We need a corded, tracked robotic pool cleaner for our garden range. Our customers have private pools up to 12 x 6 m and 3 m deep, and they're tired of vacuuming by hand. It should scrub and vacuum the floor, climb the walls and reach the waterline within a two-hour cycle. It has to pick up leaves as well as sand down to 0.15 mm, and hold at least 3.5 litres. Emptying it should be quick and clean, without tools.

It runs off the poolside box we already sell: 30 V DC, 150 W, one data line. The box stands 3 m back from the middle of a long side. Think chlorinated or salt water, summer sun, IP68 at 3 m. Keep it under 10 kg dry, without the cable. Packed, again without the cable, it must fit a space 500 x 500 mm and 320 mm high. People will haul it out half full of water, so whatever they grab must take 150 N. The full filter has about 1 kg of wet leaves in it; allow 50 N for lifting that. With the filter in place, a 12 mm test finger mustn't reach the pump's moving parts.

We'll sell 30,000 a year and have them built under contract. I want a landed cost around 220 euros, so that it can sell near 800. The maker is an ordinary appliance house: machining, sheet metal, die casting, electronics assembly, plastics moulding of most kinds, welding and gluing, with the usual suppliers for motors, textiles, rubber, foam, bar and springs.

The designer's answer:

**1. What the pool asks for**

The floor is 72 m². Walls 1.5 m high on average add 54 m². A 310 mm brush at 0.2 m/s sweeps 0.062 m² a second, so one perfect pass takes 126 / 0.062 = 2,030 s, or 34 minutes. Two hours leave room for overlap and turns.

The farthest bottom corner is 8.5 m across, 3 m down and 3 m back to the box: 14.5 m. I take 18 m of floating cable.

At 3 m the water presses with 0.03 MPa. The lifting cases are 150 N on the machine and 50 N on the filter.

**2. Holding on to a wall**

The pump stands upright in the middle and blows out through the top, so its jet presses the tracks onto the floor or wall. A sideways outlet would need the same motor and give no grip.

- I aim for 16 m³/h. Through about 2,300 mm² at the top of the outlet vanes that is 4.4 kg/s at 1.9 m/s, or roughly 8.5 N.
- Foam in the side covers, the shells' noses and the handle should leave 2.5 N of weight under water. This is an estimate.
- With a grip of 0.6, 8.5 N holds 5.1 N, twice what the climb needs. That takes a clean filter, as 11 m³/h would hold only 2.4 N, and fins that grip like the tracks, since they carry about 5 N.

**3. One traction motor, and a foot to steer**

Two gearmotors, one for each track, would steer both ways. They would also add 0.7 kg, two more shaft seals and another motor bridge. I left them out for the cost aim, though neither is costed.

One motor runs both tracks together. A sprung TPU foot sits beside the right track. Going ahead it trails. In reverse the floor rolls it down to a stop, it lifts that side by 14 mm, and the other track swings the machine round. The price is that it turns only in reverse, by time, with no direct measure of the angle. If tests show gaps in its coverage, the card needs a gyro.

**4. From motor to six wheels**

- The gearmotor gives 1.9 N m at 70 rpm. An 18-tooth pinion, two idlers and a 28-tooth wheel gear make that 45 rpm and 1.9 x 28 / 18 = 2.96 N m before losses, or about 70 N at the tracks.
- Grip is only 5 N on a wall and 0.6 x (8.5 + 2.5) = 6.6 N on the floor, so the tracks slip first. The surplus is for bending the tracks, wet bushes and leaves in the brushes. If tests show little drag, a smaller motor saves money.
- Module 2 acetal gears run in water without oil. At the motor's 3.5 N m peak the pinion's teeth carry 3.5 / 0.018 = 194 N.
- The rear roller is the axle to the other side; hexagon pins join it to its wheels. The toothed tracks drive the remaining four wheels.
- The tracks go on 7.5 mm longer than moulded, which tensions them without an adjuster. If the TPU creeps, nothing takes up the slack: that must be tested before release, and may call for an adjustable top wheel.

**5. Brushes that reach past the tracks**

The fins reach 53 mm from the axle and the tracks 44 mm, so the fins have to bend before the tracks bear. They are only 1.6 to 1 mm thick, because the jet has just 8.5 N to press them down. I expect 5 N to be enough; that needs a test. Each roller is an extruded ABS core with eight T slots, filled with moulded TPE strips.

**6. Emptying from the top**

A bag underneath is cheap, but the owner has to turn over 9 kg of dripping machine. Instead, a basket surrounds the pump and lifts out with the lid by a bail. Two catches then free the lid.

- The volume is about 2.8 litres below the feed shelf and 2.2 above, less 0.9 for the central cone: 4.1 litres.
- The mesh is 100 micron polyester. A rubber flap over the feed keeps the dirt in when the pump stops.
- The suction slot is 220 x 20 mm, which gives about 1 m/s at the floor.

**7. One dry block**

Both motors and the card share one housing of glass-filled PP. Separate pods would need more seals and wet connectors.

- The widest flat is about 73 mm across and 3 mm thick: 0.5 x 0.03 x (73 / 3)² = 9 MPa at 3 m.
- Water pressure pushes the cover on. Ten screws squeeze a 3 mm O-ring into a 2.35 mm groove.
- Each shaft passes two lip seals.
- The cable enters by an M16 gland. A clamp squeezes its 10 mm jacket to 7.6 mm, and a slack loop keeps pull off the gland.
- With both motors at their rating the card draws 4.55 A. The cable's 0.7 ohm costs 3.2 V, and the box gives 30 x 4.55 = 137 W.

**8. A handle that floats up and folds down**

A fixed handle would make the machine about 500 mm high. This one turns through 95 degrees and folds to the rear. Foam in its arms raises it in the water, where a hand can find it.

Taken as a simple beam of 318 mm between the middles of the pivots' bearings, 150 N gives 11.9 N m. The 31 mm grip with its 3 mm wall then sees about 7 MPa.

**9. Fingers at the outlet**

Twelve vanes cross the outlet. The largest disc that passes between two of them is about 10 mm.

**How each family is made**

- **Shells, tub, frames, covers, lid:** injection-moulded ASA, which stands sun. Front and rear shell are the same piece, so one tool makes 60,000 a year.
- **Wheels, pins, gears, catches:** moulded acetal. One HDPE bush serves nine places.
- **Basket, ducts, pump tube:** moulded PP, which welds. The curved inlet duct is an open channel with a welded cover, because a core could not leave a closed one.
- **Tracks:** TPU, moulded as loops in their running shape.
- **Mesh and flaps:** die-cut.
- **Drive shaft:** 316 hexagon bar, cut, turned and broached.
- **Bought:** motors, seals, O-ring, gland, connectors, pins, clips and A4 screws.

**Order of assembly**

1. Fit seals, motors and gland to the housing, and the card to its cover. Plug in the leads and close the block. Add pump tube, impeller and flow guide.
2. Fit decks, flaps, shells and duct to the tub. Lower the block in, push on the drive shaft, clamp the cable and screw down the well strips.
3. Fit the foot and the top wheels' inner collars, then side frames and gears, then the rollers between their wheels, with one screw in each axle pin.
4. Stretch on the tracks and snap on the side covers.
5. Close the handle round its grip and floats, and fix it with one screw a side.
6. Press in the lock pins and lower in the basket with its lid.

For service, the right side frame comes off with the drive shaft, and the well strips then let the block out. The side covers' hooks have square faces and must be pressed back, so changing a track is a workshop job.

**Check against the brief**

- **12 x 6 m pool, 3 m deep:** met for reach, 18 m of cable against 14.5 m.
- **Two-hour cycle:** to be tested; one ideal pass takes 34 minutes.
- **Walls:** to be tested, also with a part-full filter; 5.1 N of grip against 2.5 N.
- **Waterline:** to be tested, and the weakest point. The spare 2.6 N carries only about a quarter of a litre of the machine out of the water. The fins touch the wall up to √(53² - 44²) = 29.5 mm ahead of their axle, and the nose's foam ends 25 mm ahead. With the fins' edge at the waterline the foam is still under, and about 0.03 litre of fins, 0.03 of tracks and 0.02 of other parts are out: 0.8 N. The axle itself can't get that high, because the foam alone, 200 x 80 x 18 mm or 0.29 litre, would then be out.
- **Sand of 0.15 mm:** the 100 micron mesh stops it; leaks past the basket's feed and rim are to be tested.
- **Leaves:** to be tested.
- **3.5 litres:** met, about 4.1.
- **Emptying without tools:** met; button and catches work by finger. Quick and clean is to be tried with wet leaves.
- **30 V, 150 W, one data line:** met at 137 W with both motors at their rating, missed on a traction peak: its 2 A limit asks about 167 W. The card stops the pump while the drive is jammed; short of that, it must hold traction to 1.4 A.
- **Chlorine, salt and sun:** to be tested; if the 301 springs pit, they need 316 wire.
- **IP68 at 3 m:** to be tested; the block's flats see 9 MPa.
- **10 kg dry:** not shown; I reckon with 9 kg, but the pieces' masses are still to be added up.
- **500 x 500 x 320 mm packed:** met, about 445 long, 425 wide and 280 high with the handle folded.
- **150 N lift:** to be tested on the welded arms; the grip itself is at 7 MPa. Owners will haul on the cable too, so its clamp must also hold 150 N, which needs a test.
- **50 N on the filter:** to be tested; each of the bail's two 4 mm pins sees 2 MPa in shear.
- **12 mm finger:** met, about 10 mm at the vanes, with the impeller's screw 20 mm below them; behind the suction slot lie 170 mm of duct and the mesh.
- **220 euros:** not costed; quotes, and cycle times for 30,000 a year, are still needed. The single traction motor, the shared shell tool and the repeated small parts serve it.

design.py (build123d, millimetres) builds the pieces and their assembly, and ends with product, the parts list, where each made piece names the folder of its shop programs. Its other words: bodies: what moves as one, the first standing still; joins: how the copies of a body hold; joints: a tree, each at 0 in the pose drawn; after: joints that move first; holds_by: the pair that keeps a setting, or hand, or load; lifted: off the floor for this move; stops: copies that meet at the end of a range; couples: gears, screws, belts and cables; rolls: how it runs on the floor; springs: their two ends; cables: drawn only; order: each copy with the way it comes from, and how far; show: about six seconds of the product at work; comes_out: pulls right out; along: threaded on before the wire is fixed; yearly: how many are made in a year; spec: the ratings, loads, sizes and flows of such a product; drives: what moves each axis; tools: tool points with their payload. Part 1 of 4:

FILE: design.py
"""Corded tracked pool cleaner: x across, the front toward -y; heights are given from the soles of the tracks."""

import functools
import math

from build123d import *


# ---- Mouldings
WALL, BODY_WALL = 2.5, 3
DRAFT, CORE_DRAFT = 1, 0.6  # on walls; on pins, journals and seats
PLAY = 0.3  # wet bearings, on the diameter
SCREW_D, PILOT_D, CLEAR_D, BOSS_D = 4.2, 3.5, 4.8, 9  # thread-forming screws
SCREW_SHORT, SCREW_LONG = 16, 25

# ---- Tracks and wheels
AXLE_Y, AXLE_Z, TOP_Z = 150, 44, 170
WHEEL_CENTRES = [(-AXLE_Y, AXLE_Z), (AXLE_Y, AXLE_Z), (0, TOP_Z)]
SLOPE = math.degrees(math.atan2(TOP_Z - AXLE_Z, AXLE_Y))
TRACK_X0, TRACK_X1 = 168, 206
TRACK_R, TRACK_INNER_R, TRACK_PITCH_R, TRACK_TOOTH_R = AXLE_Z, 39, 41.25, 34.5  # as moulded; the pitch line is the one that it bends about
TRACK_TEETH, TRACK_TOOTH_X = 72, (179, 201.5)
TRACK_STRETCH = 1.2  # the wheels are so much larger than the track's corners: it goes on 7.5 (0.8 %) longer than it is moulded, and pulls with 30 N
TREAD_PITCHES, TREAD_DEPTH, TRACK_SHOULDER = 34, 1.5, 2.5
WHEEL_X, WHEEL_R, WHEEL_TEETH = 206.5, 37, 20  # face, rim of the face, teeth of the drum
WHEEL_RIM, WHEEL_DRUM, WHEEL_FLOOR = 4.5, 28.5, 8  # depths from the face
WHEEL_FLANGE_R = 38.8  # keeps the track's teeth from walking off
SPOKE_ANGLES = (-100, -25, 60)  # front, rear and top wheel as they stand
JOURNAL_D, HUB_AF, PIN_AF, PIN_BORE, PIN_PLAY = 20, 20.4, 14, 9, 0.15
PIN_HEAD_D, PIN_TIP_X = 23, 142
SOCKET_X = PIN_TIP_X - WALL  # inner end of the sleeves that the pins go into, in roller hubs and collars
BUSH_D, BUSH_X0, BUSH_X1, BUSH_FLANGE = 25, 158.5, 165.5, 1.3
BUSH_SPAN = 18.5  # a top wheel's second bush lies so far inside its first, on the tub's wall
BUSH_ROOM = 1.2  # between that bush's flange and the collar's ribs

# ---- Brush rollers
BRUSH_HALF, BRUSH_R, BRUSH_MAT_R, FIN_R = 155, 31, 30.5, 53
FIN_ROWS, BRUSH_STRIPS, TABS, TAB_GAP, TAB_ROOT, TAB_TIP = 16, 8, 11, 6, 1.6, 1
TAB_PITCH = (2 * BRUSH_HALF + TAB_GAP) / TABS
CORE_R, CORE_WALL, CORE_SLOT_W, CORE_SLOT_R, SPIGOT_X = 27.5, 2, 8, 21.5, 130
ROLLER_X = BRUSH_HALF + WALL
# Unloaded, it stands on the tips of its fins (60 Shore A). 5 N bend them until the tracks bear; under water it has 2.5 N of weight and 8.5 N of thrust.
STAND = FIN_R - TRACK_R

# ---- Gear train, module 2, behind the +x side cover
MODULE, BACKLASH, GEAR_X, GEAR_W = 2, 0.3, 167.3, 8
PINION_TEETH, IDLER_TEETH, GEAR_TEETH = 18, 27, 28
DRIVE_Z, FIRST_IDLER_ANGLE, STUD_D = 70, -20, 11

# ---- Side frames and covers
FRAME_X, FRAME_R, FRAME_RIM_X = 160.5, 41, 167.3
FRAME_SCREWS = [(s * y, z) for y, z in ((40, 28), (98, 100), (40, 140)) for s in (-1, 1)]
GUIDE_ALONG, GUIDE_OUT, GUIDE_X = (26, 60), (46, 50), 173
PILLAR_X, PILLAR_Y, PILLAR_Z = 148, 24, (206, 238)
COVER_ROWS = [(204, 36.6), (206.5, 36.3), (209.4, 29), (211.4, 19), (212.5, 6)]  # x, and outline beyond the wheel centres
COVER_CUT_R, COVER_SCOOP_R = 38, 55
HOOK_Y, HOOK_ZS, HOOK_W, HOOK_BARB = 69, (24, 94), 9, 0.8
LOCATOR_ZS, LOCATOR_W = (24, 112), 20  # two blades that locate a cover fore and aft
SIDE_FLOAT_X, LEFT_FLOAT_X, SIDE_FLOAT_Z, FLOAT_WING_Y = 182, 197, (14, 126), 105

# ---- Turning foot, between the tub and the +x side frame; its angles are those that it has when it is down
FOOT_AT, FOOT_X, FOOT_HUB_D = FRAME_SCREWS[1], (145, 155), 14.6  # it turns on one of the frame's bosses
FOOT_RISE, FOOT_LIFT = 12, 14  # its sole is a spiral that rises at this angle, and reaches so far below the tracks
FOOT_HEEL, FOOT_TOE, FOOT_TRAVEL, FOOT_STOP_R = -198, -70, 165, (12, 26)
FOOT_POSE = math.degrees(math.log((FOOT_AT[1] + FOOT_LIFT) / (FOOT_AT[1] + STAND)) / math.tan(math.radians(FOOT_RISE)))  # so far the floor has turned it up
FOOT_SPRING, FOOT_COIL, FOOT_SPRING_X, FOOT_PRELOAD = (7.25, 13, 17), (8.3, 0.6, 0.7), 137.2, 80  # turns and both legs; radius, wire and pitch
FOOT_SPRING_START = FOOT_TOE + FOOT_TRAVEL + math.degrees(math.acos((FOOT_COIL[0] + FOOT_COIL[1] / 2) / FOOT_STOP_R[0]))  # its first leg lies on the stop's corner

# ---- Chassis tub
TUB_X, TUB_Y, TUB_CORNER, FLOOR_Z, TUB_TOP = 139, 152, 34, 15, 214
ARCH_R = 57
SLOT_W, SLOT_L, SLOT_Y, SKID_Z = 220, 20, -58, 9
DRAIN_X, DRAIN_Y, DRAIN_W, DRAIN_L = 70, 72, 70, 16
FLAP_PEGS, PEG_D, FLAP_T, DRAIN_PEG_Y = (-28, 0, 28), 4, 1.5, DRAIN_Y - DRAIN_L / 2 - 7
LOUVRE_X, LOUVRE_ZS = 148, (146, 162, 178, 194)
SHELL_SCREWS = [(s * 70, z) for z in (135, 198) for s in (-1, 1)]
DUCT_PATH = [(SLOT_Y, FLOOR_Z + BODY_WALL), (-89, 103), (-103, 186)]
DUCT_DEPTH, DUCT_TOP_W, DUCT_EAR_X, DUCT_EAR_Y, DUCT_EAR_Z, DUCT_EAR_W = 18, 184, 119, -65, 31, 14
CABLE_D, CABLE_Y, CLAMP_Z, CLAMP_SPAN, CABLE_NOTCH = 10, 12, 147, 14, 11  # the cable floats by its thick jacket of foamed polyethylene
CLAMP_GAP, CLAMP_H, CLAMP_RIBS = 7.6, 18, (-6.6, -2.2, 2.2, 6.6)
DECK_Z, DECK_Y, WELL_GAP, POCKET_Z = TUB_TOP - WALL, 75, 0.4, 188  # the decks that close the tub round the basket
STRIP_Y, STRIP_SCREW = 124, (121, 112)

# ---- Top of the body: one crown, which falls by x * x / CROWN_X and y * y / CROWN_Y
CROWN_Z, CROWN_X, CROWN_Y = 252, 2800, 1090
RAIL_Z, RAIL_X, RAIL_Y = 261, 1030, 1350  # the shells' shoulders beside the lid

# ---- Front and rear shell
SHELL_END, SHELL_BOTTOM = 24.5, 116
CHEEK_ROWS = [  # z, then the plan from the side to the nose
    (112, (144, 0), (140, -90), (131, -131), (116, -154), (89, -166), (0, -171)),
    (124, (154, 0), (150, -90), (141, -135), (125, -163), (93, -178), (0, -183)),
    (144, (161, 0), (157, -90), (148, -137), (132, -166), (97, -181), (0, -186)),
    (172, (165, 0), (160, -90), (151, -138), (136, -166), (100, -181), (0, -186)),
    (200, (167, 0), (161, -90), (152, -136), (138, -162), (102, -178), (0, -183)),
    (224, (167, 0), (161, -90), (151, -133), (137, -156), (102, -170), (0, -175)),
    (250, (165, 0), (158, -90), (146, -127), (130, -146), (100, -155), (0, -160))]
PANEL_PROFILE = [(-125, 231), (-145, 226.2), (-158, 222.4), (-166, 217), (-171.5, 205), (-176.5, 180), (-178, 155), (-177, 133), (-173.5, 122), (-165, 119), (-145, 118), (-125, 117)]
PANEL_BOW = 1400  # the panel falls back by x * x / PANEL_BOW
CREASE = [(88, 105), (112, 170), (138.5, 252)]  # where the cheeks step out of the panel, at y = -175
SHIELD = [(0, 159), (30, 159, 22), (50, 182, 40), (70, 240)]
SHIELD_STEP = 2
SCOOP = [(170, 141), (146.5, 153), (151, 180), (170, 208)]  # x and z of the side scoop at y = -90
SIDE_NOTCH = [(0, 208), (-86, 197), (-97, 148.5), (-79, 146, 5), (-104, 120, 25), (-135, 114), (-135, 90), (0, 90)]
APRON_Y, APRON_X, APRON_Z, APRON_RIBS = 158, 114, 105, (-88, 0, 88)
BADGE = [(0, 176), (13, 177, 7), (19.5, 211, 7), (0, 213)]

# ---- Float handle; h is the height above its pivot
PIVOT_Z, HANDLE_LEAN, HANDLE_FOLD = 249, 3.5, 95
ARM_OUTSIDE = [(204, -25, -3, 0), (204, 25, -4, 0), (202.5, 100, -5, 0), (199.5, 170, -5, 0), (196.5, 205, -5, -1), (193, 223, -5, -5), (185, 234, -4, -8), (170, 238, -1, -9.5),
               (142, 239.5, 0, -9.5), (116, 240.5, 2, -9), (106, 239.5, 4, -8.5), (98.5, 234.5, 4, -7), (93, 227, 3.5, -6)]  # x, h at the seam; shift to the face
ARM_INSIDE = [(65, 177, 17, 23), (90, 176, 12, 23), (115, 173, 7, 23), (136, 165, 7, 20), (150, 153, 9, 14), (159, 133, 8, 7), (164.5, 100, 6, 0), (168, 50, 5, 0), (169.5, -25, 4, 0)]
ARM_DEPTH = 35
ARM_PROFILE = [(0, -13.5), (8, -11), (14.5, -2), (20, 13), (27.5, 50), (32, 110), (33, 175), (32, 250)]  # half thickness, h
ARM_BAND, ARM_STEP = 5.5, 0.7
EYE_OUTER, EYE_INNER, EYE_WALL = (206, 24, 178, 23.5), (152, 26, 128, 19.5), 2  # x, lowest h, highest h, half width
ARM_SCREW, ARM_SCREW_Y = (186, 11), 11.5
ARM_DOWELS = [(120, 212), (172, 208)]
GRIP_D, GRIP_H, GRIP_ARCH, GRIP_HALF = 31, 201.5, 760, 96
KNUCKLE_D, KNUCKLE_CAP_R, KNUCKLE_X0, KNUCKLE_X1, KNUCKLE_FLAT = 22, 17, 139, 193, 7
BARREL_R, BARREL_X0, BARREL_X1, END_PLAY = 14, 150, 168.3, 0.7
STOP_X, ARM_DRAIN_X, SADDLE_PITCH = 159.3, 196, 3.8
ARM_VENT, ARM_VENT_D = (150, 219), 6  # in the rear face of each head; the drain in the foot is as wide

# ---- Lid, window, bail, button and catches
LID = [(0, -160), (62, -158.5, 3), (71, -150.5, 3), (123, -137, 5), (131, -96, 150), (133, -20, 150)]
LID_EDGE, LID_SKIRT, LID_TONGUE_Y, RIM_DROP = 5.5, 12, 130, 17  # depths under the crown
TONGUE_RISE, DISH_Y, DISH_R = 1.2, -141, 88
WINDOW = [(0, -83, 400), (101, -75, 16), (104, 15, 600), (97, 104, 34), (0, 114, 300)]
WINDOW_RISE, WINDOW_RIB_X, WINDOW_END = 4, 73, 111.9
FUNNEL_R, THROAT_R, THROAT_Z = 52, 38, 232
BLEED_R, BLEED_L, BLEEDS = (56.5, 60), 7, 4
BAIL_Z, BAIL_X0, BAIL_X1, BAIL_TOP, BAIL_RECESS, BAIL_HUB_R = 239.5, 110, 130, -2, 7, 10
BAIL_OUTER = [(0, -115, 500), (130.5, -97, 8), (132.5, -19), (BAIL_X1, -17)]
BAIL_INNER = [(BAIL_X0, -79, 12), (0, -88.5, 500)]
LOCK_R, LOCK_PIN_D, LOCK_OUTER_R, LOCK_ARC = 18, 5, 24.5, 65
BUTTON_Y, BUTTON_Z, BUTTON_TOP, BUTTON_TRAVEL = -116, 230.5, 250, 18
NOSE, NOSE_RAKE = (-107.8, 244.1), 29  # the tip of the button's hook, and its slope
BUTTON = [(-26.5, -126), (26.5, -126), (32, -107.8), (-32, -107.8)]
CATCH_Y, CATCH_Z, CATCH_HALF, CATCH_TRAVEL, LEDGE_Z, LEDGE_TOP = 138, 222, 18, 20, 205, 210.5
BARB_HALF, BARB_L, BARB_RAKE = 12, 4, 28  # the barb's face is square to the line from the pin, so that no load opens it
SPRING_WIRE, SPRING_R, SPRING_PITCH, SPRING_PRELOAD = 0.9, 3.5, 1, 100
HINGE_SPRING, CATCH_SPRING = (10.5, 12, 12), (10, 15, 9.5)  # turns and both legs
WELL_Z = BUTTON_Z - SPRING_R - SPRING_WIRE / 2  # floor under the button
SPRING_REST_Z, SPRING_SHELF_Z = (BAIL_Z + s * (SPRING_R + SPRING_WIRE / 2) for s in (1, -1))
BAIL_SPRING_X, SPRING_GUIDE_X = (124.8, -114.3), 7  # where each of the bail's coils begins; the ribs beside the other coils

# ---- Filter basket
BASKET_Z, SHELF_Z = 103, DUCT_PATH[-1][1]
BASKET_X, BASKET_FRONT, BASKET_REAR = (92, 109.5), (-72, -84), (112, 126)  # at the floor and at the top
BASKET_TOP, BASKET_BAR, BASKET_FLANGE, MESH_T = 235, 9, 3.5, 0.5
CONE_AF, CONE_SIDES, CONE_WINDOW = (100, 81), 8, [(13.5, 10), (12.5, 112)]
FLOOR_WINDOWS, FLOOR_MESH = [(4.5, 82, 62, 101), (60, 82, -61, 53)], [(56, 58), (56, -65), (86, -65), (86, 105)]
FEED_Y, FLAP_PEG_Y, FEED_PEGS = DUCT_PATH[-1][0], -116.5, (-80, -40, 0, 40, 80)

# ---- Motor block and pump
BLOCK_X, BLOCK_Y, BLOCK_CORNER, BLOCK_WALL = 113, 39, 12, 3
BLOCK_BOTTOM, BLOCK_SEAM, BLOCK_STEP, BLOCK_TOP, STEP_X = 22, 41, 64, 99, -42
FLANGE_W, FLANGE_T, CORD_D, CORD_OUT, GROOVE_DEPTH = 15, 4.5, 3, 2, 2.35
BLOCK_SCREWS = [(x, s * 49) for x in (-92, -46, 0, 46, 92) for s in (-1, 1)]
BLOCK_FEET = [(s * 122, t * 24) for s in (-1, 1) for t in (-1, 1)]
TOWER_D, TOWER_Z, SEAL_D, SEAL_W, SHAFT_D, SHAFT_FLAT = 71, 133, 16, 4, 8, 3
PUMP_MOTOR_D, PUMP_MOTOR_L, GEARMOTOR_D, GEARMOTOR_L, MOTOR_PILOT_D, MOTOR_SCREW_R = 60, 95, 45, 76, 12, 18
GEARHEAD_L, CRADLE_XS, CRADLE_Y = 24, (38, 96), 17  # the square gearhead lies between ribs of housing and cover, the motor's tail in a saddle
DRIVE_SHAFT_X, MOTOR_SHAFT_X, SHAFT_END = 123, 133.5, 181
CLIP_D, CLIP_T, CLIP_W = 12, 1.3, 1.35  # DIN 6799
CLIP_XS = (BUSH_X0 - 0.3 - CLIP_T, GEAR_X + GEAR_W + 0.2)  # inside the bush, and outside the pinion
COUPLING = (SHAFT_D + 0.15, 2 * SHAFT_FLAT + 0.15, 1.5)  # socket for the gearmotor's two flats: length, width, corner
COUPLING_DEPTH, COUPLING_DRILL, COUPLING_DRILL_DEPTH = MOTOR_SHAFT_X - DRIVE_SHAFT_X + 1, 6.1, 15
BLOCK = [(-BLOCK_X, -BLOCK_Y), (BLOCK_X, -BLOCK_Y), (BLOCK_X, BLOCK_Y), (-BLOCK_X, BLOCK_Y)]
END_WALL, SEAL_FLOOR = BLOCK_X - 1.2, 4  # the flat that carries the gearmotor's screws; the wall between a motor and its seals
DRIVE_FACE, PUMP_FACE = END_WALL - SEAL_FLOOR, TOWER_Z - SEAL_FLOOR
GLAND_X, GLAND_SEAL, GLAND_NUT_T = -97, 1.2, 2.8  # its sealing ring is squeezed from 1.5
GLAND_D, GLAND_AF, GLAND_H = 16, 19, 25  # M16 x 1.5, for cables of 5 to 10
TUBE_D, TUBE_Z, TUBE_SCREW_R, OUTLET_VANES = 65, (146, 226.5), 21, 12
SEAL_BOSS_D = SEAL_D + 6.4
IMPELLER_Z, IMPELLER_R, BLADES, BLADE_PITCH, BLADE_ARC, IMPELLER_H = 172, 28.8, 3, 60, 100, 24  # about 16 m3/h at 2800 rpm
PUMP_SHAFT_END = IMPELLER_Z + IMPELLER_H - 3
CARD_X, CARD_Z, CARD_L, CARD_W, CARD_T, CARD_CORNER = -69, 34, 72, 64, 1.6, 6
CARD_TOP = CARD_Z + CARD_T
CARD_SCREWS = [(s * 31, t * 27) for s in (-1, 1) for t in (-1, 1)]
POLE_PITCH, SOCKET_H, PLUG_H = 3.96, 3.2, 13  # JST VH
SMALL_PITCH, SMALL_PLUG_H = 2.5, 9.8  # JST XH
CARD_SOCKETS = [(-17, 24, 3, POLE_PITCH), (16, 24, 2, POLE_PITCH), (16, -24, 2, SMALL_PITCH)]  # supply, pump, traction: x, y, poles, pitch; no plug fits another's socket
FLOAT_AT, FLOAT_D, FLOAT_L = (-50, 245), 62, 96  # float on the cable
END_PLUG_X, END_PLUG_D, END_PLUG_L = 90, 24, 56  # the 18 m of cable are drawn short

SIDE, FRONT = Plane.YZ, Plane.XZ  # sketches (y, z) at x, and (x, z) at -y


# ---- Features that the pieces share
def slope(degrees):
    return math.tan(math.radians(degrees))


def polar(r, degrees, centre=(0, 0)):
    return centre[0] + r * math.cos(math.radians(degrees)), centre[1] + r * math.sin(math.radians(degrees))


def rect(x0, x1, y0, y1):
    return [(x0, y0), (x1, y0), (x1, y1), (x0, y1)]


def regular(across_flats, sides=6, turn=0):
    return [polar(across_flats / 2 / math.cos(math.pi / sides), turn + 360 * k / sides) for k in range(sides)]


def whole(half):
    """An outline from its half at +x."""
    return [*half, *[(-p[0], *p[1:]) for p in reversed(half) if p[0]]]


def outline(points, z=0, radius=0, grow=0, on=Plane.XY):
    """A closed outline through corners (u, v) or (u, v, radius), grown all round."""
    spots = [Vector(p[0], p[1], z) for p in points]
    hand = math.copysign(1, sum(a.cross(b).Z for a, b in zip(spots, spots[1:] + spots[:1])))
    corners = []
    for k, spot in enumerate(spots):
        come, go = (spot - spots[k - 1]).normalized(), (spots[(k + 1) % len(spots)] - spot).normalized()
        spot += (come + go).cross(Vector(0, 0, hand)) * (grow / (1 + come.dot(go)))
        r = points[k][2] if len(points[k]) > 2 else radius
        bend = math.acos(max(-1, min(1, come.dot(go))))
        if r and bend > 1e-4:
            r = max(r + grow * hand * math.copysign(1, come.cross(go).Z), 0.3)
            leg = r * math.tan(bend / 2)
            corners.append([spot - come * leg, spot + (go - come).normalized() * (r / math.cos(bend / 2) - r), spot + go * leg])
        else:
            corners.append([spot])
    edges = []
    for corner, following in zip(corners, corners[1:] + corners[:1]):
        edges += [Edge.make_three_point_arc(*corner)] if len(corner) > 1 else []
        edges.append(Edge.make_line(corner[-1], following[0]))
    return on * Wire(edges)


def pad(points, z0, z1, radius=0, draft=DRAFT, grow=0, on=Plane.XY):
    """An outline extruded from z0 to z1; it narrows toward z1 by its draft."""
    base = outline(points, z0, radius, grow, on)
    if not draft:
        return Solid.extrude(Face(base), on.z_dir * (z1 - z0))
    return Solid.make_loft([base, outline(points, z1, radius, grow - abs(z1 - z0) * slope(draft), on)], ruled=True)


def boss(d, z0, z1, at=(0, 0), draft=DRAFT, on=Plane.XY):
    """A round boss or core pin, d across at z0; it narrows toward z1 by its draft."""
    foot = Plane(on.from_local_coords((*at, z0)), on.x_dir, on.z_dir * math.copysign(1, z1 - z0))
    if not draft:
        return Solid.make_cylinder(d / 2, abs(z1 - z0), foot)
    return Solid.make_cone(d / 2, d / 2 - abs(z1 - z0) * slope(draft), abs(z1 - z0), foot)


def hole(d, z0, z1, at=(0, 0), on=Plane.XY):
    return boss(d, z0, z1, at, 0, on)


def pilot(z0, z1, at=(0, 0), on=Plane.XY):
    """The cored hole for a thread-forming screw that enters at z0."""
    return boss(PILOT_D, z0, z1, at, CORE_DRAFT, on)


def lead_in(d, z, way, at=(0, 0), on=Plane.XY):
    """A chamfer of 0.5 at the mouth of a hole that runs from z the given way."""
    return boss(d + 1.2, z - 0.1 * way, z + 0.8 * way, at, 45, on)


def rib(a, b, z0, z1, thick=1.8, draft=0.5, on=Plane.XY):
    """A rib from a to b, so thick at its root z0."""
    side = Vector(b[1] - a[1], a[0] - b[0]).normalized() * (thick / 2)
    return pad([(p[0] + s * side.X, p[1] + s * side.Y) for p, s in ((a, 1), (b, 1), (b, -1), (a, -1))], z0, z1, draft=draft, on=on)


def box(x0, x1, y0, y1, z0, z1):
    return Solid.make_box(abs(x1 - x0), abs(y1 - y0), abs(z1 - z0), Plane((min(x0, x1), min(y0, y1), min(z0, z1))))


def turned(points, radius=0):
    """A profile (r, z) revolved about z."""
    return Solid.revolve(Face(outline(points, radius=radius, on=FRONT)), 360, Axis.Z)


def inward(points, by):
    """The points of an open curve, moved to its left."""
    ways = [(Vector(*p[:2]) - Vector(*q[:2])).normalized() for q, p in zip(points, points[1:])]
    ways = [(a + b).normalized() for a, b in zip(ways[:1] + ways, ways + ways[-1:])]
    return [(p[0] - by * w.Y, p[1] + by * w.X) for p, w in zip(points, ways)]


def spaced(points):
    """Spline parameters by each step's length to the power 0.7."""
    steps = [math.dist(a[:2], b[:2]) ** 0.7 for a, b in zip(points, points[1:])]
    return [sum(steps[:k]) for k in range(len(points))]


def closed(*curves):
    """A wire of the given edges, with straight lines across the gaps between them."""
    gaps = [(a @ 1, b @ 0) for a, b in zip(curves, curves[1:] + curves[:1])]
    return Wire([e for curve, (a, b) in zip(curves, gaps) for e in ([curve, Edge.make_line(a, b)] if (a - b).length > 1e-5 else [curve])])


def pair(shape, about=Plane.YZ):
    return [shape, shape.mirror(about)]


def ring_of(shape, count, start=0):
    return [shape.rotate(Axis.Z, start + 360 * k / count) for k in range(count)]


def crown_z(x, y):
    return CROWN_Z - x * x / CROWN_X - y * y / CROWN_Y


@functools.cache
def layer(top, bottom=150, height=CROWN_Z, across=CROWN_X, along=CROWN_Y):
    """All that lies between two depths under the crown."""
    reach = 230
    poles = [[(i * reach, j * reach, height - top - reach ** 2 * ((1 if i else -1) / across + (1 if j else -1) / along)) for j in (-1, 0, 1)] for i in (-1, 0, 1)]
    return Solid.extrude(Face.make_bezier_surface(poles), (0, 0, top - bottom))


# ---- Shells
@functools.cache
def cheeks(inset):
    """The shell's corners and sides, up to its shoulders."""
    rows = []
    for k, (z, *half) in enumerate(CHEEK_ROWS):
        below, above = CHEEK_ROWS[max(k - 1, 0)], CHEEK_ROWS[min(k + 1, len(CHEEK_ROWS) - 1)]
        lean = math.dist(below[4], above[4]) / (above[0] - below[0])
        plan = inward(whole(half)[::-1], inset * math.hypot(1, lean))
        rows.append(closed(Edge.make_spline([(*p, z) for p in plan], parameters=spaced(whole(CHEEK_ROWS[3][1:])))))
    bottom = pad([(-220, SHELL_BOTTOM + inset + 1.5), (20, SHELL_BOTTOM + inset - 2.5), (20, 60), (-220, 60)], -200, 200, draft=0, on=SIDE)
    body = Solid.make_loft(rows) - layer(-40, inset * 1.05, RAIL_Z, RAIL_X, RAIL_Y) - bottom
    shoulder = max((e for e in body.edges() if (e @ 0.5).Z > 200), key=lambda e: e.length)
    return body if inset else body.fillet(3, [shoulder])


@functools.cache
def panel(inset):
    """The bowed panel between the cheeks."""
    profile = inward(PANEL_PROFILE, inset)
    top, bottom = PANEL_PROFILE[0][1], PANEL_PROFILE[-1][1]
    rows = []
    for x in (-150, -75, 0, 75, 150):
        back, fall = x * x / PANEL_BOW, x * x / CROWN_X - x * x / PANEL_BOW * 0.28
        rows.append(closed(Edge.make_spline([(x, y + back, z - fall * (z - bottom) / (top - bottom)) for y, z in profile], parameters=spaced(PANEL_PROFILE))))
    return Solid.make_loft(rows)


def between_creases(grow):
    rows = []
    for y in (-200, -100):
        edge = [(x + grow - (y + 175) * slope(10), y, z) for x, z in CREASE]
        rows.append(closed(Edge.make_three_point_arc(*edge), Edge.make_three_point_arc(*[(-x, y, z) for x, y, z in reversed(edge)])))
    return Solid.make_loft(rows, ruled=True)


def scoop(inset):
    """The groove along a side; it runs out at the corner."""
    low, *arc = [(x, -90, z) for x, z in inward(SCOOP, inset * 1.15)]
    section = Face(closed(Edge.make_line(low, arc[0]), Edge.make_three_point_arc(*arc)))
    way = Vector(0.1, 1, 0)
    return Solid.extrude(section.translate(way * -110), way * 215)


def shield(inset):
    return panel(inset).translate((0, -SHIELD_STEP, 0)) & pad(whole(SHIELD), 140, 200, draft=4, grow=2.5 - inset, on=FRONT)


@functools.cache
def shell_body(inset):
    sides = cheeks(inset) - between_creases(inset) - pair(scoop(inset)) - box(-112, 112, -110, 10, 90, 260)
    middle = panel(inset) & between_creases(inset + 1.5)
    return sides + middle + shield(inset) + (cheeks(inset + 6) & box(-120, 120, -135, 10, 90, 260))


def shell_openings(grow=0):
    """Where the shell is open: for the lid, at the sides, underneath and at its end."""
    lid = [(0, -153), (58, -152), (68, -144.5), (124.2, -137.4), (132.3, -96), (134.3, -20), (135, 30)]
    under = [(0, -APRON_Y + WALL), (APRON_X + 3, -APRON_Y + WALL), (132, -140), (138.2, -122), (139.5, 30)]
    return [pad(whole(lid), 205, 330, draft=0, grow=grow), pad(whole(under), 40, 130, draft=0, grow=grow),
            pad(SIDE_NOTCH, -260, 260, draft=0, grow=grow, on=SIDE), box(-260, 260, -SHELL_END - grow, 60, 40, 330)]


def tub_face(half, z):
    """Where a wall of the tub stands at the height z."""
    return half - (TUB_TOP - z) * slope(DRAFT)


def make_shell():
    with BuildPart() as shell:
        add(shell_body(0))
        add(shell_body(BODY_WALL), mode=Mode.SUBTRACT)
        add(shell_openings(), mode=Mode.SUBTRACT)
        # apron over the brush, on three ribs
        apron = [(APRON_X, APRON_Z, 2), (APRON_X, 119), (96, 119), (88, 119.8)]
        add(pad(whole(apron), APRON_Y - WALL - 0.2, APRON_Y, on=FRONT))
        stay = pad([(-APRON_Y + 1, APRON_Z + 1), (-APRON_Y + 1, 119.6), (-APRON_Y - 9, 120.4), (-APRON_Y - 5, APRON_Z + 3, 4)], -2, 2, draft=0, on=SIDE) & rib((0, 100), (0, 125), APRON_Y - 2, APRON_Y + 10, 2.3, DRAFT, FRONT)
        add([stay.translate((x, 0, 0)) for x in APRON_RIBS])
        # screw bosses
        add([boss(BOSS_D, tub_face(TUB_Y, z), 185, (x, z), -DRAFT, FRONT) & panel(WALL / 2) for x, z in SHELL_SCREWS])
        add([pilot(tub_face(TUB_Y, z) - 1, 185, (x, z), FRONT) & panel(BODY_WALL) for x, z in SHELL_SCREWS], mode=Mode.SUBTRACT)
    return shell.part


def make_badge():
    with BuildPart() as badge:
        add(pad(whole(BADGE), 160, 190, draft=3, grow=0.6, on=FRONT))
        add(panel(0).translate((0, -SHIELD_STEP - 2.5, 0)), mode=Mode.INTERSECT)
        add(panel(0).translate((0, -SHIELD_STEP, 0)), mode=Mode.SUBTRACT)
        # sunk field inside the bezel
        add(pad(whole(BADGE), 160, 190, draft=0, grow=-3.5, on=FRONT) - panel(0).translate((0, -SHIELD_STEP - 1.9, 0)), mode=Mode.SUBTRACT)
    return badge.part


def make_trim_float():  # fills a shell's nose
    with BuildPart() as foam:
        add(pad(whole([(92, 126), (108, 207)]), TUB_Y + 0.2, 180, 8, 2, on=FRONT))
        add(panel(BODY_WALL + 0.2), mode=Mode.INTERSECT)
        add([boss(BOSS_D, TUB_Y, 185, at, -DRAFT, FRONT) for at in SHELL_SCREWS], mode=Mode.SUBTRACT)
    return foam.part


# ---- Float handle, about its pivot; the arm at +x
@functools.cache
def arm_loft(inset):
    """The L of an arm, rounded from its seam toward both faces."""
    rows = []
    for angle in (-75, -58, -40, -20, 0, 20, 40, 58, 75):
        across, fall = math.sin(math.radians(angle)), 1 - math.cos(math.radians(angle))
        shift = lambda p, share: (p[0] + p[2] * share, p[1] + p[3] * share)
        hollow = fall / (1 - math.cos(math.radians(70)))
        outside = inward([shift(p, across ** 2 * 1.1) for p in ARM_OUTSIDE], inset)
        inside = inward([shift(p, hollow) for p in ARM_INSIDE], inset)
        inside[0] = (inside[0][0] + inset * 1.7, inside[0][1])
        y = (ARM_DEPTH - inset * 0.8) * across
        rows.append(closed(*[Edge.make_spline([(x, y, h) for x, h in curve], parameters=spaced(given)) for curve, given in ((outside, ARM_OUTSIDE), (inside, ARM_INSIDE))]))
    return Solid.make_loft(rows)


def arm_profile(inset):
    """The arm's thickness, seen from the side."""
    points = whole(ARM_PROFILE[::-1])[::-1]
    return Solid.extrude(Face(closed(Edge.make_spline([(40, *p) for p in inward(points, inset)], parameters=spaced(points)))), (190, 0, 0))


@functools.cache
def arm_body(inset):
    return arm_loft(inset) & arm_profile(inset)


def eye(grow):
    """The long opening through an arm."""
    rows = []
    (x0, *inner), (x1, *outer) = EYE_INNER, EYE_OUTER
    for x, share in ((x0 - 27, -0.5), (x1 + 27, 1.5)):
        low, high, half = [a + (b - a) * share for a, b in zip(inner, outer)]
        points = []
        for k in range(16):
            c, s = polar(1, 22.5 * k)
            points.append((x, (half + grow) * math.copysign(abs(s) ** 0.85, s) * (1 + 0.1 * c), (low + high) / 2 + ((high - low) / 2 + grow) * c))
        rows.append(Wire([Edge.make_spline(points[2:] + points[:2], periodic=True, parameters=list(range(17)))]))
    return Solid.make_loft(rows, ruled=True)


def grip_bar(section, x0, x1):
    """A section (y, h about the grip's centre line) swept along the arch from x0 to x1."""
    axis = Axis((0, 0, GRIP_H - GRIP_ARCH), (0, 1, 0))
    start, end = (math.degrees(x / GRIP_ARCH) for x in (x0, x1))
    return Solid.revolve(Face(SIDE * Pos(0, GRIP_H) * section).rotate(axis, start), end - start, axis)


def knuckle_round(grow, x0, x1):
    """The knuckle's journal, with its draft."""
    return boss(KNUCKLE_D + 2 * grow + 2 * (BARREL_X0 - x0) * slope(CORE_DRAFT), x0, x1, draft=CORE_DRAFT, on=SIDE)


def knuckle_stub(grow, x0, x1):
    """The knuckle's shank: round, with a flat underneath."""
    flat = (x0 - 1 - BARREL_X1) * slope(CORE_DRAFT) - KNUCKLE_FLAT - grow
    return knuckle_round(grow, x0, x1) - pad([(0, flat), (20, flat + 0.4), (0, -30), (-20, flat + 0.4)], x0 - 1, x1 + 1, draft=-CORE_DRAFT, on=SIDE)


def arm_notches(grow=0):
    return [eye(EYE_WALL + 0.05 + grow), grip_bar(Wire.make_circle(GRIP_D / 2 + 0.1 + grow), 55, GRIP_HALF - 2), grip_bar(Wire.make_circle(GRIP_D / 2 + 1.7 + grow), GRIP_HALF - 2.1, GRIP_HALF + 0.3), knuckle_stub(0.1 + grow, 160, KNUCKLE_X1 + 0.3),
            hole(ARM_VENT_D + grow, -20, -8, (ARM_DRAIN_X, 0))]  # the last lets the water in and out


@functools.cache
def arm_half():
    """What front and rear half have in common, as the front half."""
    with BuildPart() as half:
        add(arm_body(0) & box(0, 260, -50, 0, -40, 270))
        fillet([e for e in half.edges() if (e @ 0.5).Y < -1], 1.5)
        # the faces lie a step below the band that runs round the outside
        band = inward([(p[0] + p[2], p[1] + p[3]) for p in ARM_OUTSIDE] + [(85, 206), (72, 188), (52, 162)], ARM_BAND)
        field = Solid.extrude(Face(closed(Edge.make_spline([(x, -9, h) for x, h in band], parameters=spaced(band)))), (0, -40, 0))
        add(field - arm_profile(ARM_STEP), mode=Mode.SUBTRACT)
        add(arm_body(BODY_WALL), mode=Mode.SUBTRACT)
        # saddles for grip and knuckle, and the screw boss
        inner = [rib((GRIP_HALF - 4.2, 170), (GRIP_HALF - 3, 240), 0, 40, 1.7, -0.5, FRONT), rib((ARM_SCREW[0], -20), ARM_SCREW, 0, 40, 1.7, -0.5, FRONT), boss(10.6, 0, 40, ARM_SCREW, -DRAFT, FRONT)]
        inner += [rib((ARM_SCREW[0] + k * SADDLE_PITCH, -20), (ARM_SCREW[0] + k * SADDLE_PITCH, -5), 0, 20, 1.7, -0.5, FRONT) for k in (-3, -2, -1, 1)]
        add([feature & arm_body(BODY_WALL / 2) for feature in inner])
        add(arm_notches(), mode=Mode.SUBTRACT)
    return half.part


def screw_well(grow=0):
    return boss(8.4 + grow, ARM_SCREW_Y, 40, ARM_SCREW, -DRAFT, FRONT)


def dowel_post(d, height, at):
    """A dowel that stands 4 proud of the seam, on a cross of ribs."""
    x, h = at
    return boss(d, -4, height, at, -CORE_DRAFT, FRONT) + [rib((x - a, h - b), (x + a, h + b), 0, height, 1.5, -CORE_DRAFT, FRONT) for a, b in ((3.7, 0), (0, 3.7))]


def make_right_arm_front():
    with BuildPart() as half:
        add(arm_half())
        # sockets for the dowels
        add([boss(8, 0, 40, at, -0.5, FRONT) & arm_body(BODY_WALL / 2) for at in ARM_DOWELS])
        add([boss(4.2, -1, 29, at, CORE_DRAFT, FRONT) for at in ARM_DOWELS], mode=Mode.SUBTRACT)
        add([boss(CLEAR_D, -1, 13, ARM_SCREW, CORE_DRAFT, FRONT), screw_well()], mode=Mode.SUBTRACT)
    return half.part


def make_right_arm_rear():
    with BuildPart() as half:
        add(arm_half())
        add([dowel_post(3.95, 40, at) & arm_body(BODY_WALL / 2) for at in ARM_DOWELS])
        add(pilot(-1, 15.5, ARM_SCREW, FRONT), mode=Mode.SUBTRACT)
        add(hole(ARM_VENT_D, 20, 40, ARM_VENT, FRONT), mode=Mode.SUBTRACT)  # lets the air out as the arm floods
        mirror(about=FRONT, mode=Mode.REPLACE)
    return half.part


def make_left_arm_front():
    with BuildPart() as half:
        add(mirror(make_right_arm_front(), Plane.YZ, mode=Mode.PRIVATE))
    return half.part


def make_left_arm_rear():
    with BuildPart() as half:
        add(mirror(make_right_arm_rear(), Plane.YZ, mode=Mode.PRIVATE))
    return half.part


def make_eye_liner():
    with BuildPart() as liner:
        add(eye(EYE_WALL) & arm_loft(0))
        add(eye(0), mode=Mode.SUBTRACT)
    return liner.part


def make_handle_float():  # fills an arm's head
    with BuildPart() as foam:
        add(pad([(100, 192), (193, 183), (189, 220), (178, 232.5), (110, 234.5), (100, 223)], 0, 28.6, 5, 12, on=FRONT))
        add([boss(8, 0, 30, at, -0.5, FRONT) for at in ARM_DOWELS], mode=Mode.SUBTRACT)
        add(pad(rect(ARM_VENT[0] - 4, ARM_VENT[0] + 4, ARM_VENT[1] - 4, 245), 0, 30, 3, -2, on=FRONT), mode=Mode.SUBTRACT)  # the air's way to the vent
        mirror(about=FRONT)
    return foam.part


def make_grip_half():
    half_round = lambda r: closed(Edge.make_three_point_arc((0, r), (-r, 0), (0, -r)))
    collar = rib((0, GRIP_H - 25), (0, GRIP_H + 25), 0, 20, 2, CORE_DRAFT, FRONT).rotate(Axis((0, 0, GRIP_H - GRIP_ARCH), (0, 1, 0)), math.degrees((GRIP_HALF - 1) / GRIP_ARCH))
    with BuildPart() as grip:
        add(grip_bar(half_round(GRIP_D / 2), 1 - GRIP_HALF, GRIP_HALF - 1))
        add(pair(grip_bar(half_round(GRIP_D / 2 + 1.5), GRIP_HALF - 3, GRIP_HALF + 1) & collar))  # collars
        add(grip_bar(Wire.make_circle(GRIP_D / 2 - 3), -GRIP_HALF - 1, GRIP_HALF + 1), mode=Mode.SUBTRACT)
        # a dowel and its socket: two halves go together
        level = GRIP_H - 50 ** 2 / GRIP_ARCH / 2
        add([boss(7.5, 0, 14, (-50, level), -DRAFT, FRONT), dowel_post(3.65, 14, (50, level))])
        add(boss(3.9, -1, 12.5, (-50, level), CORE_DRAFT, FRONT), mode=Mode.SUBTRACT)
    return grip.part


def make_knuckle():
    cap, rim, floor = KNUCKLE_CAP_R, FRAME_X - END_PLAY - 0.2, KNUCKLE_X0 + WALL
    outside, inside = (turned(p).transform_shape(SIDE.reverse_transform) for p in (
        [(0, KNUCKLE_X0), (cap - 0.5, KNUCKLE_X0, 12), (cap, rim), (0, rim)], [(0, floor), (BARREL_R + 0.2, floor, 9.5), (BARREL_R + 0.5, rim + 1), (0, rim + 1)]))
    with BuildPart() as knuckle:
        add(outside - inside)
        # shank with a keel that bears in the barrel, thrust ribs and two stop ribs
        add(knuckle_stub(0, floor - 1, KNUCKLE_X1) - (box(0, floor + 8, -20, 20, -20, 20) - outside))
        add(rib((0, -5), (0, -15), floor, BARREL_X1, 3, CORE_DRAFT, SIDE) & knuckle_round(0, floor, BARREL_X1))
        add([rib(polar(9.5, a), polar(cap - 1.5, a), floor, BARREL_X0 - END_PLAY, on=SIDE) & outside for a in (0, 60, 120, 180)])
        add([rib((0, s * 9), (0, s * (BARREL_R + 1.5)), floor, STOP_X, 3.2, CORE_DRAFT, SIDE) & outside for s in (-1, 1)])
        add(boss(KNUCKLE_D - 5, KNUCKLE_X1 + 1, floor, draft=CORE_DRAFT, on=SIDE) & pad(rect(-10, 10, -4.6, 7.7), KNUCKLE_X1 + 1, floor, draft=CORE_DRAFT, on=SIDE), mode=Mode.SUBTRACT)
        # notch for the arm's screw
        add([hole(CLEAR_D, -20, 20, ARM_SCREW, FRONT), box(ARM_SCREW[0] - CLEAR_D / 2, ARM_SCREW[0] + CLEAR_D / 2, -20, 20, ARM_SCREW[1], 20)], mode=Mode.SUBTRACT)
    return knuckle.part


# ---- Running gear; round pieces lie about z, which is x in the robot
def round_wheels(r, x):
    """The outline that lies r beyond the three wheel centres."""
    return outline([(*c, 1e-3) for c in WHEEL_CENTRES], x, grow=r, on=SIDE)


def track_length(r):
    return 2 * AXLE_Y + 2 * math.hypot(AXLE_Y, TOP_Z - AXLE_Z) + 2 * math.pi * r


def along_track(s, r):
    """The place s along the track at the radius r, from the middle of the lower run: y, z, and the angle of the way out."""
    run = math.hypot(AXLE_Y, TOP_Z - AXLE_Z)
    at, out = (0, AXLE_Z), -90
    for straight, bend in ((AXLE_Y, 180 - SLOPE), (run, 2 * SLOPE), (run, 180 - SLOPE), (AXLE_Y, 0)):
        at, s = polar(min(s, straight), out + 90, at), s - straight
        turn = min(max(math.degrees(s / r), 0), bend)
        out, s = out + turn, s - math.radians(bend) * r
        if s <= 0:
            break
    return (*polar(r, out, at), out)


def track_plane(s, r):
    """x across the track, y along it, z outward."""
    y, z, out = along_track(s, r)
    return Plane((0, y, z), (1, 0, 0), (0, *polar(1, out)))


def tread_groove(points, s):
    # a groove at the place s; on the slopes its walls lean the way that the mould opens
    plane = track_plane(s, TRACK_R)
    way = Vector(0, 0, 1 / plane.z_dir.Z) if abs(plane.z_dir.Z) > 0.75 else plane.z_dir
    return Solid.extrude(Face(outline(points, on=plane)).translate(way * -TREAD_DEPTH), way * (TREAD_DEPTH + 1))


def make_track():  # drawn as moulded, short by its stretch; it is moulded in the shape that it runs in, not as a round ring
    middle, pitch = (TRACK_X0 + TRACK_X1) / 2, track_length(TRACK_R) / TREAD_PITCHES
    half = (TRACK_X1 - TRACK_X0) / 2 + 1
    eye_groove = [(half, -3.5), (half, 3.5), (8, 2.7, 20), (1.5, 0, 1.3), (8, -2.7, 20)]
    slant_groove = [(-half, 1.1), (-half, 5), (-3, 1.6, 60), (half, -1.1), (half, -5), (3, -1.6, 60)]
    with BuildPart() as track:
        with BuildSketch(SIDE.offset(TRACK_X0)):
            Polygon(*WHEEL_CENTRES, align=None)
            offset(amount=TRACK_R)
            with BuildSketch(mode=Mode.SUBTRACT):
                Polygon(*WHEEL_CENTRES, align=None)
                offset(amount=TRACK_INNER_R)
        extrude(amount=TRACK_X1 - TRACK_X0)
        fillet([e for side in track.faces().filter_by(Axis.X) for e in side.outer_wire().edges()], TRACK_SHOULDER)
        # tread: eyes that open to either edge in turn, with a slanted groove between them
        add([tread_groove([(middle + (-1) ** k * p[0], *p[1:]) for p in points], (k + offset) * pitch / 2)
             for k in range(2 * TREAD_PITCHES) for points, offset in ((eye_groove, 0), (slant_groove, 0.5))], mode=Mode.SUBTRACT)
        # driving teeth
        step = track_length(TRACK_PITCH_R) / TRACK_TEETH
        add([pad(rect(*TRACK_TOOTH_X, -3.6, 3.6), TRACK_INNER_R + 0.3 - TRACK_PITCH_R, TRACK_TOOTH_R - TRACK_PITCH_R, draft=14, on=track_plane(k * step, TRACK_PITCH_R)) for k in range(TRACK_TEETH)])
    return track.part

def tooth_angle(wheel):
    """Where a tooth of that wheel stands between two teeth of the track."""
    step = track_length(TRACK_PITCH_R) / TRACK_TEETH
    places = [along_track((k + 0.5) * step, TRACK_PITCH_R) for k in range(TRACK_TEETH)]
    wrapped = [out for y, z, out in places if abs(math.dist((y, z), WHEEL_CENTRES[wheel]) - TRACK_PITCH_R) < 1e-6]
    first, pitch = wrapped[len(wrapped) // 2], 360 / WHEEL_TEETH
    return first + pitch * round((SPOKE_ANGLES[wheel] - first) / pitch)


def pin_shank(x0, x1, grow=0):
    """An axle pin's hexagon, which narrows toward its tip."""
    return pad(regular(PIN_AF), x1, x0, draft=CORE_DRAFT, grow=grow + (x1 - ROLLER_X) * slope(CORE_DRAFT))


def wheel_bore(grow=0):
    return pin_shank(BUSH_X0 - 1, WHEEL_X, PIN_PLAY / 2 + grow)


def make_wheel():
    rim, floor, drum = WHEEL_X - WHEEL_RIM, WHEEL_X - WHEEL_FLOOR, WHEEL_X - WHEEL_DRUM
    star = [p for k in range(3) for p in ((*polar(WHEEL_R - 1.8, 120 * k - 13), 2), (*polar(WHEEL_R - 1.8, 120 * k + 13), 2), (*polar(14, 120 * k + 60), 18))]
    with BuildPart() as wheel:
        # dished face, rim and drum
        add(turned([(0, floor), (24, floor, 10), (WHEEL_R - 3.2, WHEEL_X - 1.2), (WHEEL_R - 0.3, WHEEL_X - 1.2, 1), (WHEEL_R - 0.2, rim + 1.6), (WHEEL_FLANGE_R - 0.1, rim + 1.4), (WHEEL_FLANGE_R, rim),
                    (TRACK_TOOTH_R - 0.3, rim), (TRACK_TOOTH_R - 0.6, drum), (TRACK_TOOTH_R - 2.3, drum), (TRACK_TOOTH_R - 2.7, rim - 0.3, 0.8), (25, floor - WALL, 10), (0, floor - WALL)]))
        # teeth for the track; their crests stretch it
        crest = TRACK_INNER_R + TRACK_STRETCH + 0.1
        add(ring_of(pad([(TRACK_TOOTH_R - 1, -2.05), (crest, -1.6), (crest, 1.6), (TRACK_TOOTH_R - 1, 2.05)], rim, drum, draft=0.5), WHEEL_TEETH))
        # raised outline of the three spokes, and a framed tab in each
        dish = turned([(0, floor - 1), (24.5, floor - 1, 10), (WHEEL_R - 2.6, WHEEL_X - 2.6), (WHEEL_R - 0.6, WHEEL_X - 2.6), (WHEEL_R - 0.6, WHEEL_X + 1), (0, WHEEL_X + 1)])
        add((pad(star, floor - 1, WHEEL_X, grow=1.6) - pad(star, floor - 2, WHEEL_X + 1, draft=-DRAFT, grow=-1.5)) & dish)
        add(ring_of(pad(rect(16, 23, -4.5, 4.5), floor - 0.5, floor + 2.2, 1.2, 3) - pad(rect(17.5, 21.5, -3, 3), floor, floor + 3, 0.5, -3), 3))
        # hub: hexagon for the gear, journal for the bush, and ribs
        add([pad(regular(HUB_AF), GEAR_X, floor - 1, draft=-CORE_DRAFT), boss(JOURNAL_D, GEAR_X, BUSH_X0 - 0.5, draft=CORE_DRAFT)])
        chamfer(wheel.faces().sort_by(Axis.Z)[0].outer_wire().edges(), 0.5)
        add(ring_of(rib((HUB_AF / 2 - 0.5, 0), (16, 0), floor - 1, GEAR_X + GEAR_W + 0.2), 6, 30))
        # bore for the axle pin
        add(wheel_bore(), mode=Mode.SUBTRACT)
    return wheel.part


def make_axle_pin():
    seat = WHEEL_X - WHEEL_FLOOR
    socket = [(*polar(6.8 if k % 2 == 0 else 4.9, 30 * k), 0.7) for k in range(12)]
    with BuildPart() as pin:
        # domed head
        add(turned([(0, seat), (PIN_HEAD_D / 2, seat), (PIN_HEAD_D / 2 - 0.2, seat + 2.6, 2), (7.2, seat + 5, 5), (0, seat + 5)]))
        # hexagon shank, which carries the torque and keeps the wheel square; its screw sits on a floor inside it
        add(pin_shank(PIN_TIP_X, seat))
        chamfer(pin.faces().sort_by(Axis.Z)[0].edges(), 0.5)
        add([boss(PIN_BORE, ROLLER_X, PIN_TIP_X - 1, draft=-CORE_DRAFT), boss(PIN_BORE, ROLLER_X + WALL, seat + 7, draft=-0.5), hole(CLEAR_D, ROLLER_X - 1, ROLLER_X + WALL + 1)], mode=Mode.SUBTRACT)
        # star socket, through which a driver reaches the screw
        add(pad(socket, seat + 7, seat, draft=0.5, grow=0.2), mode=Mode.SUBTRACT)
    return pin.part


def make_bush():
    r, bore, top = BUSH_D / 2 + 0.05, (JOURNAL_D + PLAY) / 2, BUSH_X1 + BUSH_FLANGE
    taper = lambda x: (BUSH_X1 - x) * slope(CORE_DRAFT)
    with BuildPart() as bush:
        with BuildSketch(FRONT):
            Polygon((bore - taper(BUSH_X0), BUSH_X0), (r - 0.5, BUSH_X0), (r - taper(BUSH_X0 + 0.8), BUSH_X0 + 0.8), (r, BUSH_X1), (r + 2, BUSH_X1), (r + 2, top), (bore + 0.4, top),
                    (bore - taper(top - 0.4), top - 0.4), align=None)
        revolve(axis=Axis.Z)
    return bush.part


def pin_sleeve():
    """The sleeve that an axle pin goes into; on a collar it is the journal of the second bush."""
    return boss(JOURNAL_D + 2 * (BRUSH_HALF + 1 + BUSH_SPAN - GEAR_X) * slope(CORE_DRAFT), BRUSH_HALF + 1, SOCKET_X, draft=CORE_DRAFT)


def pin_hole(grow=0):
    """The hexagon socket in a sleeve, round the boss for the pin's screw."""
    socket = pin_shank(PIN_TIP_X - 0.5, ROLLER_X + 1, PIN_PLAY / 2 + grow) + pad(regular(PIN_AF + 1.4), ROLLER_X + 0.1, ROLLER_X - 0.8, draft=45)
    return socket if grow else socket - (boss(PIN_BORE - 0.6, ROLLER_X, PIN_TIP_X - 1, draft=-CORE_DRAFT) - pilot(ROLLER_X + 1, PIN_TIP_X))


def make_axle_collar():  # the inner end of a top wheel's axle
    with BuildPart() as collar:
        add([boss(BUSH_D + 3, BRUSH_HALF, ROLLER_X), pin_sleeve()])
        chamfer(collar.faces().sort_by(Axis.Z)[0].edges(), 0.5)
        # four ribs keep the second bush in its seat
        add(ring_of(rib((JOURNAL_D / 2 - 1, 0), (BUSH_D / 2 + 1, 0), BRUSH_HALF + 1, BUSH_X1 + BUSH_FLANGE - BUSH_SPAN + BUSH_ROOM), 4))
        add(pin_hole(), mode=Mode.SUBTRACT)
    return collar.part


def make_roller_hub():
    bore, half = CORE_R - CORE_WALL, CORE_SLOT_W / 2 + CORE_WALL + 0.1
    with BuildPart() as hub:
        add(boss(2 * BRUSH_R, BRUSH_HALF, ROLLER_X))
        # long spigot, notched round the core's channels: with the pins it makes the roller a through axle
        ring = turned([(bore - 2.2, BRUSH_HALF), (bore + 0.05, BRUSH_HALF), (bore - 0.25, SPIGOT_X + 0.5), (bore - 0.75, SPIGOT_X), (bore - 1.9, SPIGOT_X)])
        add(ring - ring_of(pad(rect(15, 30, -half, half), BRUSH_HALF, SPIGOT_X - 1, draft=-CORE_DRAFT), BRUSH_STRIPS))
        add(pin_sleeve())
        add(ring_of(pad([(JOURNAL_D / 2 - 1, BRUSH_HALF + 1), (JOURNAL_D / 2 - 1, SOCKET_X + 0.5), (bore - 1.5, SPIGOT_X + 0.5), (bore - 1.5, BRUSH_HALF + 1)], -2, 2, draft=0, on=FRONT)
                    & rib((0, 0), (CORE_R, 0), BRUSH_HALF + 1, SPIGOT_X, 2, CORE_DRAFT), BRUSH_STRIPS, 180 / BRUSH_STRIPS))
        add(pin_hole(), mode=Mode.SUBTRACT)
        # vents, so that the core floods and drains
        add(ring_of(hole(5, BRUSH_HALF, ROLLER_X, (17, 0)), BRUSH_STRIPS), mode=Mode.SUBTRACT)
    return hub.part


def core_section():
    with BuildSketch() as section:
        Circle(CORE_R)
        Circle(CORE_R - CORE_WALL, mode=Mode.SUBTRACT)
        with PolarLocations((CORE_SLOT_R - CORE_WALL + CORE_R - 1.5) / 2, BRUSH_STRIPS):
            Rectangle(CORE_R - 1.5 - CORE_SLOT_R + CORE_WALL, CORE_SLOT_W + 2 * CORE_WALL)
        # T slots for the brush strips
        with PolarLocations(CORE_SLOT_R + 1.6, BRUSH_STRIPS):
            Rectangle(3.2, CORE_SLOT_W, mode=Mode.SUBTRACT)
        with PolarLocations(CORE_R, BRUSH_STRIPS):
            Rectangle(8, CORE_SLOT_W - 3, mode=Mode.SUBTRACT)
    return section.sketch


def make_roller_core():
    with BuildPart() as core:
        extrude(core_section(), amount=BRUSH_HALF, both=True)
    return core.part


def make_brush_strip():  # two rows of a brush on a foot of their own
    arc, rows, mat = 360 / BRUSH_STRIPS, FIN_ROWS // BRUSH_STRIPS, BRUSH_MAT_R
    with BuildPart() as strip:
        with BuildSketch(Plane.XY.offset(-BRUSH_HALF)):
            Circle(mat)
            Circle(CORE_R, mode=Mode.SUBTRACT)
            Polygon((0, 0), polar(60, -arc / 2), polar(60, arc / 2), align=None, mode=Mode.INTERSECT)
            # T foot
            foot, neck = CORE_SLOT_W / 2 - 0.3, CORE_SLOT_W / 2 - 1.7
            Polygon(*[(r, s * w) for s in (1, -1) for r, w in [(CORE_R + 1, neck), (CORE_SLOT_R + 3.1, neck), (CORE_SLOT_R + 3.1, foot), (CORE_SLOT_R + 0.3, foot)][::s]], align=None)
        extrude(amount=2 * BRUSH_HALF)
        # three seams across the mat, and a row of round marks along it
        add([turned(rect(mat - 0.3, mat + 1, z - 0.4, z + 0.4)) for z in (-BRUSH_HALF / 2, 0, BRUSH_HALF / 2)], mode=Mode.SUBTRACT)
        add([hole(5, mat - 0.4, mat + 1, (0, (k - TABS / 2) * TAB_PITCH), SIDE) for k in range(1, TABS)], mode=Mode.SUBTRACT)
        # each row: a low rib, and thin, slightly curved tabs that are staggered from row to row
        side = lambda s: [(mat, s * TAB_ROOT / 2), (42, s * (TAB_ROOT + TAB_TIP) / 4 - 0.6), (FIN_R, s * TAB_TIP / 2 + 0.5)][::-s]
        tab = Face(closed(*[Edge.make_three_point_arc(*side(s)) for s in (-1, 1)]))
        for row in range(rows):
            starts = [(k - row % 2 / 2) * TAB_PITCH - BRUSH_HALF for k in range(TABS + row % 2)]
            spans = [(max(z, 0.1 - BRUSH_HALF), min(z + TAB_PITCH - TAB_GAP, BRUSH_HALF - 0.1)) for z in starts]
            fins = [box(mat - 1, mat + 1.2, -1.1, 1.1, -BRUSH_HALF, BRUSH_HALF), *[Solid.extrude(tab, (0, 0, z1 - z0)).translate((0, 0, z0)) for z0, z1 in spans]]
            add([fin.rotate(Axis.Z, (row + 0.5) * arc / rows - arc / 2) for fin in fins])
    return strip.part


def gear_outline(teeth, z):
    """Involute teeth; the first points along x."""
    pitch = MODULE * teeth / 2
    base, root, tip = pitch * math.cos(math.radians(20)), pitch - 1.25 * MODULE, pitch + MODULE
    involute = lambda r: math.tan(math.acos(base / r)) - math.acos(base / r)
    half = lambda r: math.degrees((math.pi * MODULE - BACKLASH) / 4 / pitch + involute(pitch) - involute(max(r, base)))
    radii = [root + (tip - root) * k / 4 for k in range(5)]
    return closed(*[Edge.make_spline([(*polar(r, 360 * k / teeth + s * half(r)), z) for r in radii[::-s]]) for k in range(teeth) for s in (-1, 1)])


def gear_blank(teeth, hub_r):
    """A toothed rim and a hub, with a web between them."""
    with BuildPart() as gear:
        extrude(Face(gear_outline(teeth, GEAR_X)), amount=GEAR_W, dir=(0, 0, 1))
        rim = MODULE * (teeth / 2 - 1.25) - 2.2
        if rim > hub_r + 2:
            add([boss(2 * rim, z, to, draft=3) - boss(2 * hub_r, z, to, draft=-3) for z, to in ((GEAR_X, GEAR_X + WALL), (GEAR_X + GEAR_W, GEAR_X + GEAR_W - WALL))], mode=Mode.SUBTRACT)
    return gear.part


def make_pinion():
    with BuildPart() as pinion:
        add(gear_blank(PINION_TEETH, 20))
        add(boss(JOURNAL_D, GEAR_X, BUSH_X0, draft=CORE_DRAFT))
        chamfer(pinion.faces().sort_by(Axis.Z)[0].outer_wire().edges(), 0.5)
        add(pad(regular(PIN_AF + 0.1), GEAR_X + GEAR_W + 1, BUSH_X0 - 1, draft=-CORE_DRAFT), mode=Mode.SUBTRACT)
        add(boss(27, GEAR_X + GEAR_W, GEAR_X + 3, draft=2) - boss(JOURNAL_D, GEAR_X + GEAR_W, GEAR_X + 3, draft=-2), mode=Mode.SUBTRACT)
    return pinion.part


def make_idler_gear():
    with BuildPart() as gear:
        add(gear_blank(IDLER_TEETH, STUD_D / 2 + 3))
        add([hole(STUD_D + PLAY, GEAR_X - 1, GEAR_X + GEAR_W + 1), lead_in(STUD_D + PLAY, GEAR_X, 1), lead_in(STUD_D + PLAY, GEAR_X + GEAR_W, -1)], mode=Mode.SUBTRACT)
    return gear.part


def make_wheel_gear():
    with BuildPart() as gear:
        add(gear_blank(GEAR_TEETH, HUB_AF / 2 + 3.8))
        add(pad(regular(HUB_AF + 0.3), GEAR_X - 1, GEAR_X + GEAR_W + 1, draft=0), mode=Mode.SUBTRACT)
    return gear.part


def gear_centres():
    """Pinion, both idlers and the rear axle, each one centre distance from the next."""
    first = polar(MODULE * (PINION_TEETH + IDLER_TEETH) / 2, FIRST_IDLER_ANGLE, (0, DRIVE_Z))
    a, b, c = MODULE * IDLER_TEETH, MODULE * (IDLER_TEETH + GEAR_TEETH) / 2, math.dist(first, WHEEL_CENTRES[1])
    way = math.atan2(AXLE_Z - first[1], AXLE_Y - first[0]) + math.acos((a * a + c * c - b * b) / (2 * a * c))
    return [(0, DRIVE_Z), first, polar(a, math.degrees(way), first), WHEEL_CENTRES[1]]


def gear_angles():
    """How each gear stands so that its teeth lie in the gaps of the next."""
    centres, teeth, angles = gear_centres(), (PINION_TEETH, IDLER_TEETH, IDLER_TEETH, GEAR_TEETH), [tooth_angle(1)]
    for k in (2, 1, 0):
        way = math.degrees(math.atan2(centres[k][1] - centres[k + 1][1], centres[k][0] - centres[k + 1][0]))
        angles.insert(0, way + 180 + 180 / teeth[k] + (way - angles[0]) * teeth[k + 1] / teeth[k])
    return angles


# ---- Side frames and covers, as they stand at +x
def slope_point(along, out, end=-1):
    """A place on the front (-1) or rear (1) slope, from that end's axle."""
    y, z = polar(out, SLOPE + 90, polar(along, SLOPE, WHEEL_CENTRES[0]))
    return -end * y, z
